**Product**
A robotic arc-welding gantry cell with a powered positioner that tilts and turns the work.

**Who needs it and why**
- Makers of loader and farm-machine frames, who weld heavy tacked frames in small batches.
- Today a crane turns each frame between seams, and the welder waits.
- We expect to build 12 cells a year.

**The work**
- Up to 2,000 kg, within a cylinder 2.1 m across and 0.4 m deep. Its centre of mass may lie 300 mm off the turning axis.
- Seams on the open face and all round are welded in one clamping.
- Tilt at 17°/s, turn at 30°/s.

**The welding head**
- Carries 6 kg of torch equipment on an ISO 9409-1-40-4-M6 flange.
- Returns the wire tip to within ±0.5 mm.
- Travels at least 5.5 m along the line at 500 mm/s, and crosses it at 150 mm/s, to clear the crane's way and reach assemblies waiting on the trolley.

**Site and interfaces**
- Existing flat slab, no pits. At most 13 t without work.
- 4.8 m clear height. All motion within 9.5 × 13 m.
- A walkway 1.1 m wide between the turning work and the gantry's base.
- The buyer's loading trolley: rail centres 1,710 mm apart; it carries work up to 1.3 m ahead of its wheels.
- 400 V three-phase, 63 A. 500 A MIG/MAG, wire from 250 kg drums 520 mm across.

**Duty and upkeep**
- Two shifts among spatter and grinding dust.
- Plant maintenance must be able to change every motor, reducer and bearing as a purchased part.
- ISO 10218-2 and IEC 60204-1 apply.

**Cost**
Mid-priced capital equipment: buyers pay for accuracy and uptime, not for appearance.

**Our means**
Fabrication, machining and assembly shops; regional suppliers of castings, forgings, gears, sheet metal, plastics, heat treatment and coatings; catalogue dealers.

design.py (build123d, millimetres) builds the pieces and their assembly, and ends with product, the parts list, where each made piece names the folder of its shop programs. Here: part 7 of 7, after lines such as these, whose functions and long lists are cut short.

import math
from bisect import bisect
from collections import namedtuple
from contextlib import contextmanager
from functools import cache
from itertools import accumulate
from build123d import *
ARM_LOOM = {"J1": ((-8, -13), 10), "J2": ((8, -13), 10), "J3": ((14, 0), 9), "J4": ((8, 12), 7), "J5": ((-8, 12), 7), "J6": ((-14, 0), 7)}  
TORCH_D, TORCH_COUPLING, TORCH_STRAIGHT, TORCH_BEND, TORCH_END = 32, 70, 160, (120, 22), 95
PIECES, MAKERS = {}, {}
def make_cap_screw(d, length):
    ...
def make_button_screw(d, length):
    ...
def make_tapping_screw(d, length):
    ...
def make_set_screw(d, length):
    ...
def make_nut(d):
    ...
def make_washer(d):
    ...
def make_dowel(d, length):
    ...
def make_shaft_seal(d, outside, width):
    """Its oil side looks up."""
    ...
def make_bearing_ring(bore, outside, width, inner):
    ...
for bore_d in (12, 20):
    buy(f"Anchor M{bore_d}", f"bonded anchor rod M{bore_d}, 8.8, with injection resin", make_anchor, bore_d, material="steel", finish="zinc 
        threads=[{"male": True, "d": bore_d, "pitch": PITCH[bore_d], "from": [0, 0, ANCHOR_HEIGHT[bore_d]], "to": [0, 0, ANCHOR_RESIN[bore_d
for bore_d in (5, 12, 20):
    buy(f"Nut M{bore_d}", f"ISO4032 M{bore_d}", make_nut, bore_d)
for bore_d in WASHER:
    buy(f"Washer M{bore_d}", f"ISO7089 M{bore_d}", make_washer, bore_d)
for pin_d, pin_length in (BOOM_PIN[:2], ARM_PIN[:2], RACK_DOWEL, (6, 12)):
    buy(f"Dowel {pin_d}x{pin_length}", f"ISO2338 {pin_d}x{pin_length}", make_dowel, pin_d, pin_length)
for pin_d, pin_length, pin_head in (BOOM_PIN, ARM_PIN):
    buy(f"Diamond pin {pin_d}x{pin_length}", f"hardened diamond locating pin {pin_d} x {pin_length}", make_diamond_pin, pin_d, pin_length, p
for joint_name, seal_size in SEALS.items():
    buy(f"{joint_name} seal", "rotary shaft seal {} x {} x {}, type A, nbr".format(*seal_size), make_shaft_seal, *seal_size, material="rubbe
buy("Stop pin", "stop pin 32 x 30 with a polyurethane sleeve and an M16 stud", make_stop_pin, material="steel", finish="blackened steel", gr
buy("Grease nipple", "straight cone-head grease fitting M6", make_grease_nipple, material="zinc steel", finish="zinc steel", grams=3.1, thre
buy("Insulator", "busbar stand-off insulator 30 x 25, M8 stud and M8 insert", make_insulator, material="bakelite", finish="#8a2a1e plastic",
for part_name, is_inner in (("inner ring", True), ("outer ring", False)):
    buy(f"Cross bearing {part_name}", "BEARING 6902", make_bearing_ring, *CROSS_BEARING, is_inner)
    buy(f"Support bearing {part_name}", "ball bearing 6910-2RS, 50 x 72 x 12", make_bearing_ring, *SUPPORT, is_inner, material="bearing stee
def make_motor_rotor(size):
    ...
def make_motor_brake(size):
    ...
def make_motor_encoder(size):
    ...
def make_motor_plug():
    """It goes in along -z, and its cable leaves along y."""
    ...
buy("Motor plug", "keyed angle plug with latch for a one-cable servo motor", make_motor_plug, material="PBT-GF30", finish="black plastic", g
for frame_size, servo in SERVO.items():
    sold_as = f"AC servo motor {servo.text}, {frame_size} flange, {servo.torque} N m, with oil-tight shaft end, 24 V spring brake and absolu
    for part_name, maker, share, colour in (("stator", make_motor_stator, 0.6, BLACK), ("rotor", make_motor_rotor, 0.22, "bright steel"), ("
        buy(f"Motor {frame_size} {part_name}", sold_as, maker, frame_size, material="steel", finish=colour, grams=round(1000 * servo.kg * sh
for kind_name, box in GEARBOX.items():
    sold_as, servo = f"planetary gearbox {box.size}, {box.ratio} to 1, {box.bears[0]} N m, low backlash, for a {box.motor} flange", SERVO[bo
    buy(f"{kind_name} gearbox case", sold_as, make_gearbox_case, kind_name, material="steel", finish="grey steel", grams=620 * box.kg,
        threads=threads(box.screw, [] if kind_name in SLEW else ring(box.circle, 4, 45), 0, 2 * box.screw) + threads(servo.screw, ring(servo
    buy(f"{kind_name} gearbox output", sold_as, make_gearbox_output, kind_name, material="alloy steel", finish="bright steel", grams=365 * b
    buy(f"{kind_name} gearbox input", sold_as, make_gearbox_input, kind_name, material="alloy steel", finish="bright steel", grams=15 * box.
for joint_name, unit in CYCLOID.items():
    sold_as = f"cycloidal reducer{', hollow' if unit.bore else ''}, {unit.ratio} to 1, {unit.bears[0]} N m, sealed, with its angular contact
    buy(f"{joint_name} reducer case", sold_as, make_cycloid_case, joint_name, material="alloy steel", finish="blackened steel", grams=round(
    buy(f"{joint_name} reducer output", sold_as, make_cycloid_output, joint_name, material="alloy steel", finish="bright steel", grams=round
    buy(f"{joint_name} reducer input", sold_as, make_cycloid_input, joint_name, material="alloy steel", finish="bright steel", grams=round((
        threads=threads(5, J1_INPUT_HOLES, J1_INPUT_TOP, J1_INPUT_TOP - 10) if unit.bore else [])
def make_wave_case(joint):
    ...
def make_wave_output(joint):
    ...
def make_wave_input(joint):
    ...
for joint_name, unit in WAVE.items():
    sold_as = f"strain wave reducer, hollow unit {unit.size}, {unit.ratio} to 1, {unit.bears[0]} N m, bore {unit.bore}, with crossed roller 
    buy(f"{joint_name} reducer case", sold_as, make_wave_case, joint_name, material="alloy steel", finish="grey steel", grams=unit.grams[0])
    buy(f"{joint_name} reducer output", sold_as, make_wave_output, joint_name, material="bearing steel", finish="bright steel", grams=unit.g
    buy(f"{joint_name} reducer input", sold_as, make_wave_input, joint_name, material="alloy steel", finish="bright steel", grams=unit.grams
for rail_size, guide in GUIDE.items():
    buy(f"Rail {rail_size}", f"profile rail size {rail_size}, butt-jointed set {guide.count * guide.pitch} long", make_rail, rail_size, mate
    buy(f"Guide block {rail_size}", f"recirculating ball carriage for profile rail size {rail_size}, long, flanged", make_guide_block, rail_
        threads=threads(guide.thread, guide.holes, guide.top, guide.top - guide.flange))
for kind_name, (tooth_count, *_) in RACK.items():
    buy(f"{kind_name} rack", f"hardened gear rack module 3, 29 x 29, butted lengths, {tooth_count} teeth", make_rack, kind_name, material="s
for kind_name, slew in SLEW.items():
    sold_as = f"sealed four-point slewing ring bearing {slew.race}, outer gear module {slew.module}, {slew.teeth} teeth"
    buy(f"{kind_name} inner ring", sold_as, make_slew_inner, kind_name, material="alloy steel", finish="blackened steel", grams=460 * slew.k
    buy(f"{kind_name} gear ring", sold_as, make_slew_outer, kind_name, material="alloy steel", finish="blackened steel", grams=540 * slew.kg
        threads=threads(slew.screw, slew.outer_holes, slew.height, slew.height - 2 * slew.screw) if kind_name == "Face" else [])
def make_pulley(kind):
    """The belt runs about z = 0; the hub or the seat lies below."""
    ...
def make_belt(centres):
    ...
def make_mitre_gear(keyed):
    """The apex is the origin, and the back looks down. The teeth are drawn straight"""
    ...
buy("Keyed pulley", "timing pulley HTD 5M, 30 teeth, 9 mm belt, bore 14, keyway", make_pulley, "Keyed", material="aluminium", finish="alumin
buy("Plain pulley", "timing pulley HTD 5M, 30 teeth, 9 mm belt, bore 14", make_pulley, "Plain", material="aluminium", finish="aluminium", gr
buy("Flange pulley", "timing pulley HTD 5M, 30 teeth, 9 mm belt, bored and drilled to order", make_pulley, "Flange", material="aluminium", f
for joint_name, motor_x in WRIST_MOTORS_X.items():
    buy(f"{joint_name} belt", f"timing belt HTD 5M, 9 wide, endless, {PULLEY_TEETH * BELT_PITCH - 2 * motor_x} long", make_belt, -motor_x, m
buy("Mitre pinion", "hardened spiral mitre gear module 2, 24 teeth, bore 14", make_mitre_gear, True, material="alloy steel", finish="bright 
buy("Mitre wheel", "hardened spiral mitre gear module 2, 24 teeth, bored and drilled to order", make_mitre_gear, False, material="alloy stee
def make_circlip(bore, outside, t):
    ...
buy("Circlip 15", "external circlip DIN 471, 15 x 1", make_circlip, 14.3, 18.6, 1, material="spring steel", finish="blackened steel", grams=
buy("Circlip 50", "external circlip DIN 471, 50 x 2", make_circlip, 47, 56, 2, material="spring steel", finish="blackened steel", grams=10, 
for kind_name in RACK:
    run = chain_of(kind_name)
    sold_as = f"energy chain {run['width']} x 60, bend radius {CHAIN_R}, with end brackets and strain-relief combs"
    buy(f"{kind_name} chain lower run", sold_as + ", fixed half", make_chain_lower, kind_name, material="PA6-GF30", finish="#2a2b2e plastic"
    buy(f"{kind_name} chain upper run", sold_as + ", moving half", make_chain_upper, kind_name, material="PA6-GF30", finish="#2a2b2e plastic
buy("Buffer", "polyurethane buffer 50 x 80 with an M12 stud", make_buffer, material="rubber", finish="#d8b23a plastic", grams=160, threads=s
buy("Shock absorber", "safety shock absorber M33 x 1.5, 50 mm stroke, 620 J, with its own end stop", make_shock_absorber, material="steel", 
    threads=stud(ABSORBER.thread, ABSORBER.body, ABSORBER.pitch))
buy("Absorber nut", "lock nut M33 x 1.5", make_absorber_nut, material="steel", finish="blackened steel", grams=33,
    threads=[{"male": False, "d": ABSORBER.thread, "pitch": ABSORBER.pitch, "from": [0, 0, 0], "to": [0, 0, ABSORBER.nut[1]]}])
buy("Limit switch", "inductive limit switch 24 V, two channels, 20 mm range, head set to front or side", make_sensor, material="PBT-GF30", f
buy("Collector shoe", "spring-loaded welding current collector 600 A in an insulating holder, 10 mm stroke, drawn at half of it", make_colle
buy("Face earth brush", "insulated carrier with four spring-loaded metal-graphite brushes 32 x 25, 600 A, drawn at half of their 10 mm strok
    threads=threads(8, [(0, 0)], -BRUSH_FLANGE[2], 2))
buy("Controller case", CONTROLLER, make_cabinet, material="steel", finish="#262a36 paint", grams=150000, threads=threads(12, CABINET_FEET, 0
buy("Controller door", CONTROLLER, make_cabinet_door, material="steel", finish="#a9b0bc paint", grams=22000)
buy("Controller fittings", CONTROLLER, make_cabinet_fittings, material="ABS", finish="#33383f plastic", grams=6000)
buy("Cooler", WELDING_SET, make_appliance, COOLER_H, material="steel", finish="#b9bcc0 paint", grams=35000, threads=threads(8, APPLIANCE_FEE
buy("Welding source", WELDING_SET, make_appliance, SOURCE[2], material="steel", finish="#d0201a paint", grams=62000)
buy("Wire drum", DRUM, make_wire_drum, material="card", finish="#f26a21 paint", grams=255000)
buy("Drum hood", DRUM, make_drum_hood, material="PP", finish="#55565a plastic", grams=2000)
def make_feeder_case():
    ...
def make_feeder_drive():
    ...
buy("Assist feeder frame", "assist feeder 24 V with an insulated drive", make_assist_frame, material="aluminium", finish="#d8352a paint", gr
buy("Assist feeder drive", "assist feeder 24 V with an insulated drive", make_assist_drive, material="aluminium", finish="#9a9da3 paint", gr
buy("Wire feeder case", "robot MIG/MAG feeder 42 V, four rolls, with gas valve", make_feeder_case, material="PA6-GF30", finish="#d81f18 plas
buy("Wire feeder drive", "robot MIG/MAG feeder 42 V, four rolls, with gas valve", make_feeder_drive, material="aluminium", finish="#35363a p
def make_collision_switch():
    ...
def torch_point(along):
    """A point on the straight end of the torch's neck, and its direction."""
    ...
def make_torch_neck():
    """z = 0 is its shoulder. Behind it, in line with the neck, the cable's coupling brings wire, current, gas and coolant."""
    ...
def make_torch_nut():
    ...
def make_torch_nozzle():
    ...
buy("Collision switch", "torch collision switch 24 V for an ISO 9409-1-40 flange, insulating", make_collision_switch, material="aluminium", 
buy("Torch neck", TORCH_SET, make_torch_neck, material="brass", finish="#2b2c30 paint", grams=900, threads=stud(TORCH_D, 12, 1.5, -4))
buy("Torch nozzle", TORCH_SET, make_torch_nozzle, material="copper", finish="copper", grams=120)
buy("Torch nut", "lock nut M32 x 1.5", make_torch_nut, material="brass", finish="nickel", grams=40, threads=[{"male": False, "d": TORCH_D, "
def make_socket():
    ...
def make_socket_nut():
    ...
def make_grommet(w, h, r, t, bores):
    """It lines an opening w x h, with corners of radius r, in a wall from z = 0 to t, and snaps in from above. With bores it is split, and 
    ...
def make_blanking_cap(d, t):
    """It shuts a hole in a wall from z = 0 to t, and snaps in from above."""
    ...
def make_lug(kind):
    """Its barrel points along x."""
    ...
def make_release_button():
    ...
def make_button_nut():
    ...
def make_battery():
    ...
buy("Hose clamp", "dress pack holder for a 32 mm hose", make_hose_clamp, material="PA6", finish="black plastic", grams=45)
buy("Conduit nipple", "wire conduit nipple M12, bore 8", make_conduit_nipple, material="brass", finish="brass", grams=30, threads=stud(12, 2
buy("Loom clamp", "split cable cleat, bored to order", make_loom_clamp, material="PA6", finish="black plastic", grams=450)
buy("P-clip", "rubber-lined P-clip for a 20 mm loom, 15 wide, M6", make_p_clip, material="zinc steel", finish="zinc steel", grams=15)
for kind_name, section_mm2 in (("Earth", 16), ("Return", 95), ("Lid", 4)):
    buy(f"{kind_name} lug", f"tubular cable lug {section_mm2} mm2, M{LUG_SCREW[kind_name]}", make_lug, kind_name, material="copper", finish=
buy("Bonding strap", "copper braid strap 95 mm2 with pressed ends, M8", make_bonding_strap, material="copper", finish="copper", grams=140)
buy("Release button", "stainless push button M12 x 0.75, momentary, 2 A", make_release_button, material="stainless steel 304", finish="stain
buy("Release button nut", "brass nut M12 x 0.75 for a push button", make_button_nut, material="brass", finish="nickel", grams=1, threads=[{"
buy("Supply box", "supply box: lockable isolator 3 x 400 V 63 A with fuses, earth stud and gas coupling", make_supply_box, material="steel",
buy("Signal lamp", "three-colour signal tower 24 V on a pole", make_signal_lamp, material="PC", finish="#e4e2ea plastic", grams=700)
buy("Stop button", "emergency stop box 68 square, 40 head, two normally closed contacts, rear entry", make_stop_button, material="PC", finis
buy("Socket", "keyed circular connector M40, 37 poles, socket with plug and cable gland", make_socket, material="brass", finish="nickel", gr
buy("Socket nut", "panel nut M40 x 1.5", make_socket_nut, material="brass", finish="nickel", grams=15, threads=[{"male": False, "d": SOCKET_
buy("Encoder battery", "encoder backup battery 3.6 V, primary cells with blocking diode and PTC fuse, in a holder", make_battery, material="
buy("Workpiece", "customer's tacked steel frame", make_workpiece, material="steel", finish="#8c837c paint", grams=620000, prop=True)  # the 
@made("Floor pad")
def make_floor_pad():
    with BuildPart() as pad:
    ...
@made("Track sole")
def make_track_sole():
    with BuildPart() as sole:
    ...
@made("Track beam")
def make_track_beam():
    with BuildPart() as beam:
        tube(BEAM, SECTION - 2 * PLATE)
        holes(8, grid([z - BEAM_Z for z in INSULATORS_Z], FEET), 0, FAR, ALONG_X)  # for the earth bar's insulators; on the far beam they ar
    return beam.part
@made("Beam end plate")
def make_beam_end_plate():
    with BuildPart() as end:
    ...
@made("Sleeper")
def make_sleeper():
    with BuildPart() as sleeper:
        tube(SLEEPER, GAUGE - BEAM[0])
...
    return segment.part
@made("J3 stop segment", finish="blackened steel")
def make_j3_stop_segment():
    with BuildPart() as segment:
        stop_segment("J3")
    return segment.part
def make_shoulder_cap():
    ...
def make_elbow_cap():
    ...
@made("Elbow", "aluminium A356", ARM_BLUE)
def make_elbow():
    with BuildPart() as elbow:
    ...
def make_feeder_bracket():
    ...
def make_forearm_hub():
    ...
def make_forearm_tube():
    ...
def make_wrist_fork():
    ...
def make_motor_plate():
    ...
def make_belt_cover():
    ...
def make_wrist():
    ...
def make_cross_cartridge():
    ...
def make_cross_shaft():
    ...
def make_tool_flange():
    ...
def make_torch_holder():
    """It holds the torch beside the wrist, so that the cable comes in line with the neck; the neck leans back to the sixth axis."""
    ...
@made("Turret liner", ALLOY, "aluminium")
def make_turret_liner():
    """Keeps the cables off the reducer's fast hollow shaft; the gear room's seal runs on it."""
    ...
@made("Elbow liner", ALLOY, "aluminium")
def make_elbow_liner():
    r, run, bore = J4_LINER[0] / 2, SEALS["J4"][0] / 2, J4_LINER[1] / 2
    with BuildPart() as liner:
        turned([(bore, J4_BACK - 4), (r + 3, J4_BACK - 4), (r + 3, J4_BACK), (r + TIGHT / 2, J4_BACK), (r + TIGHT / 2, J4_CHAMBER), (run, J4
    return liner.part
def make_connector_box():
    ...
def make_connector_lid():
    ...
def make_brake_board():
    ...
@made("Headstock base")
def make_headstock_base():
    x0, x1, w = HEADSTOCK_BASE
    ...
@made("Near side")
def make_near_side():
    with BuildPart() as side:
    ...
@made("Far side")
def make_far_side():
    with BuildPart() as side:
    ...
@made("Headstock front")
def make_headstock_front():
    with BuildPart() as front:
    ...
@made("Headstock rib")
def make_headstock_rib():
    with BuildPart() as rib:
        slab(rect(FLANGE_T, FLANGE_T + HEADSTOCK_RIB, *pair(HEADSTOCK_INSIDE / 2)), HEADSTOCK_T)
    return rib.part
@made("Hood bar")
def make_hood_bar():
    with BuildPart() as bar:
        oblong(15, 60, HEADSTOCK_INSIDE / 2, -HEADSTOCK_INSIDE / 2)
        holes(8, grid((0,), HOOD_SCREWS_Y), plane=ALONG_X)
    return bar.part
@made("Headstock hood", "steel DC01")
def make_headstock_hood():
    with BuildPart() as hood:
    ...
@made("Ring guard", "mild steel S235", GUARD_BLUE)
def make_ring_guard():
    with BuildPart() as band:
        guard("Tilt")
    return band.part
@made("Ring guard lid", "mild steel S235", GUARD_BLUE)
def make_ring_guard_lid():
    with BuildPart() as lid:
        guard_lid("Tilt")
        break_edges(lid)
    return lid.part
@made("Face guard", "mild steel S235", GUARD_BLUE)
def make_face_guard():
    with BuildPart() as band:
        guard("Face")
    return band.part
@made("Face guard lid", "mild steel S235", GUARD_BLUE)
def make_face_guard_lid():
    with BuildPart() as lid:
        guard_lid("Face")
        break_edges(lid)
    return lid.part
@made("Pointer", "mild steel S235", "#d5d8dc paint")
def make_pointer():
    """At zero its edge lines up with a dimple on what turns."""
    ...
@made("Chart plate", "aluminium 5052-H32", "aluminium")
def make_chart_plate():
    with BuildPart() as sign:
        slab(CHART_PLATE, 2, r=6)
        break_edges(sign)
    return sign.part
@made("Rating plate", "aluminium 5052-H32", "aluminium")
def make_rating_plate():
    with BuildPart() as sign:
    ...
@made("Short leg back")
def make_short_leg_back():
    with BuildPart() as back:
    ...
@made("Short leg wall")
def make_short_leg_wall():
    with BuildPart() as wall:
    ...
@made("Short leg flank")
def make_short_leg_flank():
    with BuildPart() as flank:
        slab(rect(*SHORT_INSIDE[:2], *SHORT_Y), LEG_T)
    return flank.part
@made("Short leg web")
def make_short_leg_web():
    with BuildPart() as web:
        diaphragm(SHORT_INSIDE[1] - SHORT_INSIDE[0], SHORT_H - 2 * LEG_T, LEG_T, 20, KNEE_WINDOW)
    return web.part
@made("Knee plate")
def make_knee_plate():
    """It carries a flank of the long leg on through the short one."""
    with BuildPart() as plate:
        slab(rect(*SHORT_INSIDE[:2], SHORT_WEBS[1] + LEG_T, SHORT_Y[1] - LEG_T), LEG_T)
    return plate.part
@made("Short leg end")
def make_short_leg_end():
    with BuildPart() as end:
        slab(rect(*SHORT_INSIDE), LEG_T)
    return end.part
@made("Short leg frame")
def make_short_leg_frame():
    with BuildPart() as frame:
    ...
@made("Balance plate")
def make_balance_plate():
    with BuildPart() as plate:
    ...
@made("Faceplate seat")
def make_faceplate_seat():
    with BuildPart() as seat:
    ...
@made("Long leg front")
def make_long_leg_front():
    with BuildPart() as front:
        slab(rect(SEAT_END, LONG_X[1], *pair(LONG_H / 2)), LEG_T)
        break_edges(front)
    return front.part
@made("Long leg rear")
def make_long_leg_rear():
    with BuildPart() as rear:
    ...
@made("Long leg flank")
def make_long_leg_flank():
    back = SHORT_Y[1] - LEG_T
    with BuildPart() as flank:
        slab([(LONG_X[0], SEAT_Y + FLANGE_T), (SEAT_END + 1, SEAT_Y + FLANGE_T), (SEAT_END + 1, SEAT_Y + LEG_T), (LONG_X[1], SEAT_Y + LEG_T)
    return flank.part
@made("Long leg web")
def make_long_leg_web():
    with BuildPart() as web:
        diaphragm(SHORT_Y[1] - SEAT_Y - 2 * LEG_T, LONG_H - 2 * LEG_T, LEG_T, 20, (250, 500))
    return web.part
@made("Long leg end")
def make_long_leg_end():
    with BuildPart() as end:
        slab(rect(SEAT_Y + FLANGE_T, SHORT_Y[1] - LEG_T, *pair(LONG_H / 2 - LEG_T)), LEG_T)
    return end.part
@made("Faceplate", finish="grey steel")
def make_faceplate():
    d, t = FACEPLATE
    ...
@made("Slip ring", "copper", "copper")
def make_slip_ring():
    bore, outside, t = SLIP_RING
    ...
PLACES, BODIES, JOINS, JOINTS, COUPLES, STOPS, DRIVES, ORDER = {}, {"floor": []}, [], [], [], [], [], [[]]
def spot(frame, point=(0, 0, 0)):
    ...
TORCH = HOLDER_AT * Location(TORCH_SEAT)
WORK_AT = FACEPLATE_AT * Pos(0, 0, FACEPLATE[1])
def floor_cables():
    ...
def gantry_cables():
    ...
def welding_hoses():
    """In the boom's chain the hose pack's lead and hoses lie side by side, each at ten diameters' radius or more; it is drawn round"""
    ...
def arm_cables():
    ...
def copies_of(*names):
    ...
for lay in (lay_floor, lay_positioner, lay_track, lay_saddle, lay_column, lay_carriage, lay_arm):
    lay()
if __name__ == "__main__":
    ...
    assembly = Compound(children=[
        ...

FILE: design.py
        *[place * make_motor_rotor(60) for place in PLACES["Motor 60 rotor"]],  # Motor 60 rotor
        *[place * make_motor_brake(60) for place in PLACES["Motor 60 brake"]],  # Motor 60 brake
        *[place * make_motor_encoder(60) for place in PLACES["Motor 60 encoder"]],  # Motor 60 encoder
        *[place * make_j4_pinion() for place in PLACES["J4 pinion"]],  # J4 pinion
        *[place * make_set_screw(4, 6) for place in PLACES["Set screw M4x6"]],  # Set screw M4x6
        *[place * make_motor_plug() for place in PLACES["Motor plug"]],  # Motor plug
        *[place * make_feeder_bracket() for place in PLACES["Feeder bracket"]],  # Feeder bracket
        *[place * make_feeder_case() for place in PLACES["Wire feeder case"]],  # Wire feeder case
        *[place * make_feeder_drive() for place in PLACES["Wire feeder drive"]],  # Wire feeder drive
        *[place * make_washer(10) for place in PLACES["Washer M10"]],  # Washer M10
        *[place * make_shoulder_cap() for place in PLACES["Shoulder cap"]],  # Shoulder cap
        *[place * make_button_screw(5, 12) for place in PLACES["Button screw M5x12"]],  # Button screw M5x12
        *[place * make_elbow_cap() for place in PLACES["Elbow cap"]],  # Elbow cap
        *[place * make_forearm_hub() for place in PLACES["Forearm hub"]],  # Forearm hub
        *[place * make_cap_screw(5, 20) for place in PLACES["Cap screw M5x20"]],  # Cap screw M5x20
        *[place * make_shaft_seal(33, 45, 7) for place in PLACES["J4 seal"]],  # J4 seal
        *[place * make_forearm_tube() for place in PLACES["Forearm tube"]],  # Forearm tube
        *[place * make_cap_screw(6, 25) for place in PLACES["Cap screw M6x25"]],  # Cap screw M6x25
        *[place * make_wrist_fork() for place in PLACES["Wrist fork"]],  # Wrist fork
        *[place * make_wrist() for place in PLACES["Wrist"]],  # Wrist
        *[place * make_wave_case("J5") for place in PLACES["J5 reducer case"]],  # J5 reducer case
        *[place * make_wave_output("J5") for place in PLACES["J5 reducer output"]],  # J5 reducer output
        *[place * make_wave_input("J5") for place in PLACES["J5 reducer input"]],  # J5 reducer input
        *[place * make_cap_screw(3, 14) for place in PLACES["Cap screw M3x14"]],  # Cap screw M3x14
        *[place * make_cap_screw(4, 12) for place in PLACES["Cap screw M4x12"]],  # Cap screw M4x12
        *[place * make_cross_shaft() for place in PLACES["Cross shaft"]],  # Cross shaft
        *[place * make_bearing_ring(15, 28, 7, True) for place in PLACES["Cross bearing inner ring"]],  # Cross bearing inner ring
        *[place * make_bearing_ring(15, 28, 7, False) for place in PLACES["Cross bearing outer ring"]],  # Cross bearing outer ring
        *[place * make_cross_cartridge() for place in PLACES["Cross cartridge"]],  # Cross cartridge
        *[place * make_circlip(14.3, 18.6, 1) for place in PLACES["Circlip 15"]],  # Circlip 15
        *[place * make_mitre_gear(True) for place in PLACES["Mitre pinion"]],  # Mitre pinion
        *[place * make_set_screw(4, 8) for place in PLACES["Set screw M4x8"]],  # Set screw M4x8
        *[place * make_cap_screw(3, 12) for place in PLACES["Cap screw M3x12"]],  # Cap screw M3x12
        *[place * make_bearing_ring(50, 72, 12, True) for place in PLACES["Support bearing inner ring"]],  # Support bearing inner ring
        *[place * make_bearing_ring(50, 72, 12, False) for place in PLACES["Support bearing outer ring"]],  # Support bearing outer ring
        *[place * make_circlip(47, 56, 2) for place in PLACES["Circlip 50"]],  # Circlip 50
        *[place * make_wave_case("J6") for place in PLACES["J6 reducer case"]],  # J6 reducer case
        *[place * make_wave_output("J6") for place in PLACES["J6 reducer output"]],  # J6 reducer output
        *[place * make_wave_input("J6") for place in PLACES["J6 reducer input"]],  # J6 reducer input
        *[place * make_mitre_gear(False) for place in PLACES["Mitre wheel"]],  # Mitre wheel
        *[place * make_motor_plate() for place in PLACES["Motor plate"]],  # Motor plate
        *[place * make_cap_screw(5, 12) for place in PLACES["Cap screw M5x12"]],  # Cap screw M5x12
        *[place * make_washer(5) for place in PLACES["Washer M5"]],  # Washer M5
        *[place * make_blanking_cap(50, 10) for place in PLACES["Blanking cap 50"]],  # Blanking cap 50
        *[place * make_pulley("Keyed") for place in PLACES["Keyed pulley"]],  # Keyed pulley
        *[place * make_pulley("Flange") for place in PLACES["Flange pulley"]],  # Flange pulley
        *[place * make_cap_screw(3, 18) for place in PLACES["Cap screw M3x18"]],  # Cap screw M3x18
        *[place * make_belt(150) for place in PLACES["J5 belt"]],  # J5 belt
        *[place * make_belt_cover() for place in PLACES["Belt cover"]],  # Belt cover
        *[place * make_cap_screw(4, 16) for place in PLACES["Cap screw M4x16"]],  # Cap screw M4x16
        *[place * make_pulley("Plain") for place in PLACES["Plain pulley"]],  # Plain pulley
        *[place * make_set_screw(4, 10) for place in PLACES["Set screw M4x10"]],  # Set screw M4x10
        *[place * make_belt(225) for place in PLACES["J6 belt"]],  # J6 belt
        *[place * make_cap_screw(6, 22) for place in PLACES["Cap screw M6x22"]],  # Cap screw M6x22
        *[place * make_tool_flange() for place in PLACES["Tool flange"]],  # Tool flange
        *[place * make_dowel(6, 12) for place in PLACES["Dowel 6x12"]],  # Dowel 6x12
        *[place * make_collision_switch() for place in PLACES["Collision switch"]],  # Collision switch
        *[place * make_torch_holder() for place in PLACES["Torch holder"]],  # Torch holder
        *[place * make_torch_neck() for place in PLACES["Torch neck"]],  # Torch neck
        *[place * make_torch_nozzle() for place in PLACES["Torch nozzle"]],  # Torch nozzle
        *[place * make_torch_nut() for place in PLACES["Torch nut"]],  # Torch nut
        *[place * make_connector_box() for place in PLACES["Connector box"]],  # Connector box
        *[place * make_grommet(46, 46, 0, 4, tuple(ARM_LOOM.values())) for place in PLACES["Base cable entry"]],  # Base cable entry
        *[place * make_lug("Lid") for place in PLACES["Lid lug"]],  # Lid lug
        *[place * make_brake_board() for place in PLACES["Brake board"]],  # Brake board
        *[place * make_tapping_screw(2.9, 9.5) for place in PLACES["Tapping screw 2.9x9.5"]],  # Tapping screw 2.9x9.5
        *[place * make_connector_lid() for place in PLACES["Connector lid"]],  # Connector lid
        *[place * make_socket() for place in PLACES["Socket"]],  # Socket
        *[place * make_socket_nut() for place in PLACES["Socket nut"]],  # Socket nut
        *[place * make_release_button() for place in PLACES["Release button"]],  # Release button
        *[place * make_button_nut() for place in PLACES["Release button nut"]],  # Release button nut
        *[place * make_battery() for place in PLACES["Encoder battery"]],  # Encoder battery
        *[place * make_cap_screw(3, 10) for place in PLACES["Cap screw M3x10"]],  # Cap screw M3x10
        *[place * make_nut(5) for place in PLACES["Nut M5"]],  # Nut M5
        *[place * make_tapping_screw(3.5, 13) for place in PLACES["Tapping screw 3.5x13"]],  # Tapping screw 3.5x13
        *[place * make_cap_screw(16, 45) for place in PLACES["Cap screw M16x45"]],  # Cap screw M16x45
    ])
    product = {
        "name": "Travelling-column robotic welding gantry with L-positioner",
        "yearly": 12,

        "pieces": {name: PIECES[name] for name in PLACES},
        "bodies": BODIES,
        "joins": JOINS,  # covers, motor faces and reducer seats get liquid gasket, which is left off
        "joints": JOINTS,  # J1 to J3 and the slides end at stops; the safety module keeps the other hinges in their ranges, by two encoders on the positioner's
        "stops": STOPS,
        "couples": COUPLES,
        "drives": DRIVES,  # tilt and faceplate have two like motors each: the master is named, and the ratings are those of both
        "tools": [{"on": "Torch nozzle-1", "at": spot(TORCH, torch_point(TORCH_END)[0]), "payload_kg": 6},
                  {"on": "Faceplate-1", "at": spot(WORK_AT), "payload_kg": 2000}],
        # Electrics
        #   3 x 400 V 63 A: supply box with its fuses, 5 x 16 mm2 through the track chain, main switch and contactors of the controller;
        #     from there 4 x 6 mm2, fused at 35 A, to the welding source and its cooler, with a bus cable beside it.
        #   Earth, 16 mm2, each on a screw of its own: supply box to the bed; controller to the column, and to the headstock.
        #     Carriage, arm and cradle are earthed by the earth cores of their motors' cables; the connector lid by 4 mm2 to the arm's base.
        #   560 V DC link, 120 A, and a 280 V link, 15 A, for the wrist: twelve amplifiers. One hybrid cable a motor carries phases, earth,
        #     brake pair and encoder bus, and branches to the encoder's socket (J4 to J6 have one plug for all):
        #     track and both tilt motors 4 x 6 mm2, 42 A peak; boom, both faceplate motors, J1 and J2 4 x 1.5 mm2, 17 A; J3 4 x 1 mm2, 9 A; J4 to J6 4 x 0.75 mm2, 8 A.
        #     The arm's six pass the two connectors at its base, the hollow J1 and the upper arm; J5 and J6 also the hollow J4.
        #   24 V 20 A, controller: twelve brake outputs (the arm's six over the brake board, 0.4 to 0.9 A each, with a 30 V suppressor, and a release button behind a 5 A fuse),
        #     both limit switches, the stop button, the signal lamp and the assist feeder, each on a cable of its own.
        #   3.6 V battery in the connector box: keeps the arm's encoders counting; the controller's own battery those of the other six motors.
        #     Zero is found again at the stops (J1 to J3), the switches (track, boom), the dimples (J4 to J6) and the pointers (tilt, faceplate).
        #   Welding, 500 A at 14 to 39 V: source, hose pack (with gas, coolant, 42 V for the feeder and the collision switch's pair), feeder, torch;
        #     back by faceplate, slip ring, brushes, 95 mm2 cable through the tilt axis, earth bars with their strap, collector shoe and 95 mm2 cable to the source.
        #     Brushes, bars and shoe are insulated and the source's output floats, so the circuit meets earth only at the work, and no bearing carries it.
        #   Gas and coolant run only in bought hoses and units, and each hose pack is drawn as one cable
        #   Stop circuit, two channels: the stop buttons on headstock and pendant, limit switches and collision switch go to the safety module,
        #     which drops the contactors and all brakes, and cuts the arc. It also takes the cell's fence and light curtains
        "cables": floor_cables() + gantry_cables() + welding_hoses() + arm_cables(),
        "carries": [{"on": ["Arm plate-1"], "newtons": 5000}, {"on": ["Faceplate-1"], "newtons": 20000}],
        "order": ORDER[0],
        "stands": False,
        "mounted": copies_of("Floor pad", "Trolley rail base", "Long duct", "Supply box"),  # the duct only lies on the slab
        "show": [{"move": {"J1": -0.2, "J2": 3.7, "J3": -13.8, "J4": 8.1, "J5": 2.6, "J6": -11.7}, "seconds": 0.9, "steady": True},
                 {"move": {"J1": 12.5, "J2": -19.8, "J3": -4.3, "J4": 18.4, "J5": 20.2, "J6": 4}, "seconds": 0.5},
                 {"move": {"track": -3000, "boom": -550, "tilt": 90, "faceplate": -90, "J1": 28, "J2": -42.7, "J3": -10.8, "J4": 73.4, "J5": -24.7, "J6": -15.6}, "seconds": 1.8},
                 {"move": {"track": -600}, "seconds": 1.1},
                 {"move": {"J1": 27.6, "J2": -0.6, "J3": -57, "J4": 70.9, "J5": -23, "J6": -17.5}, "seconds": 0.7},
                 {"move": {"boom": -1150}, "seconds": 1.4, "steady": True}],
        "spec": {"grams": 10400000, "volts": 400, "watts": 25000},  # the mass is an estimate
    }
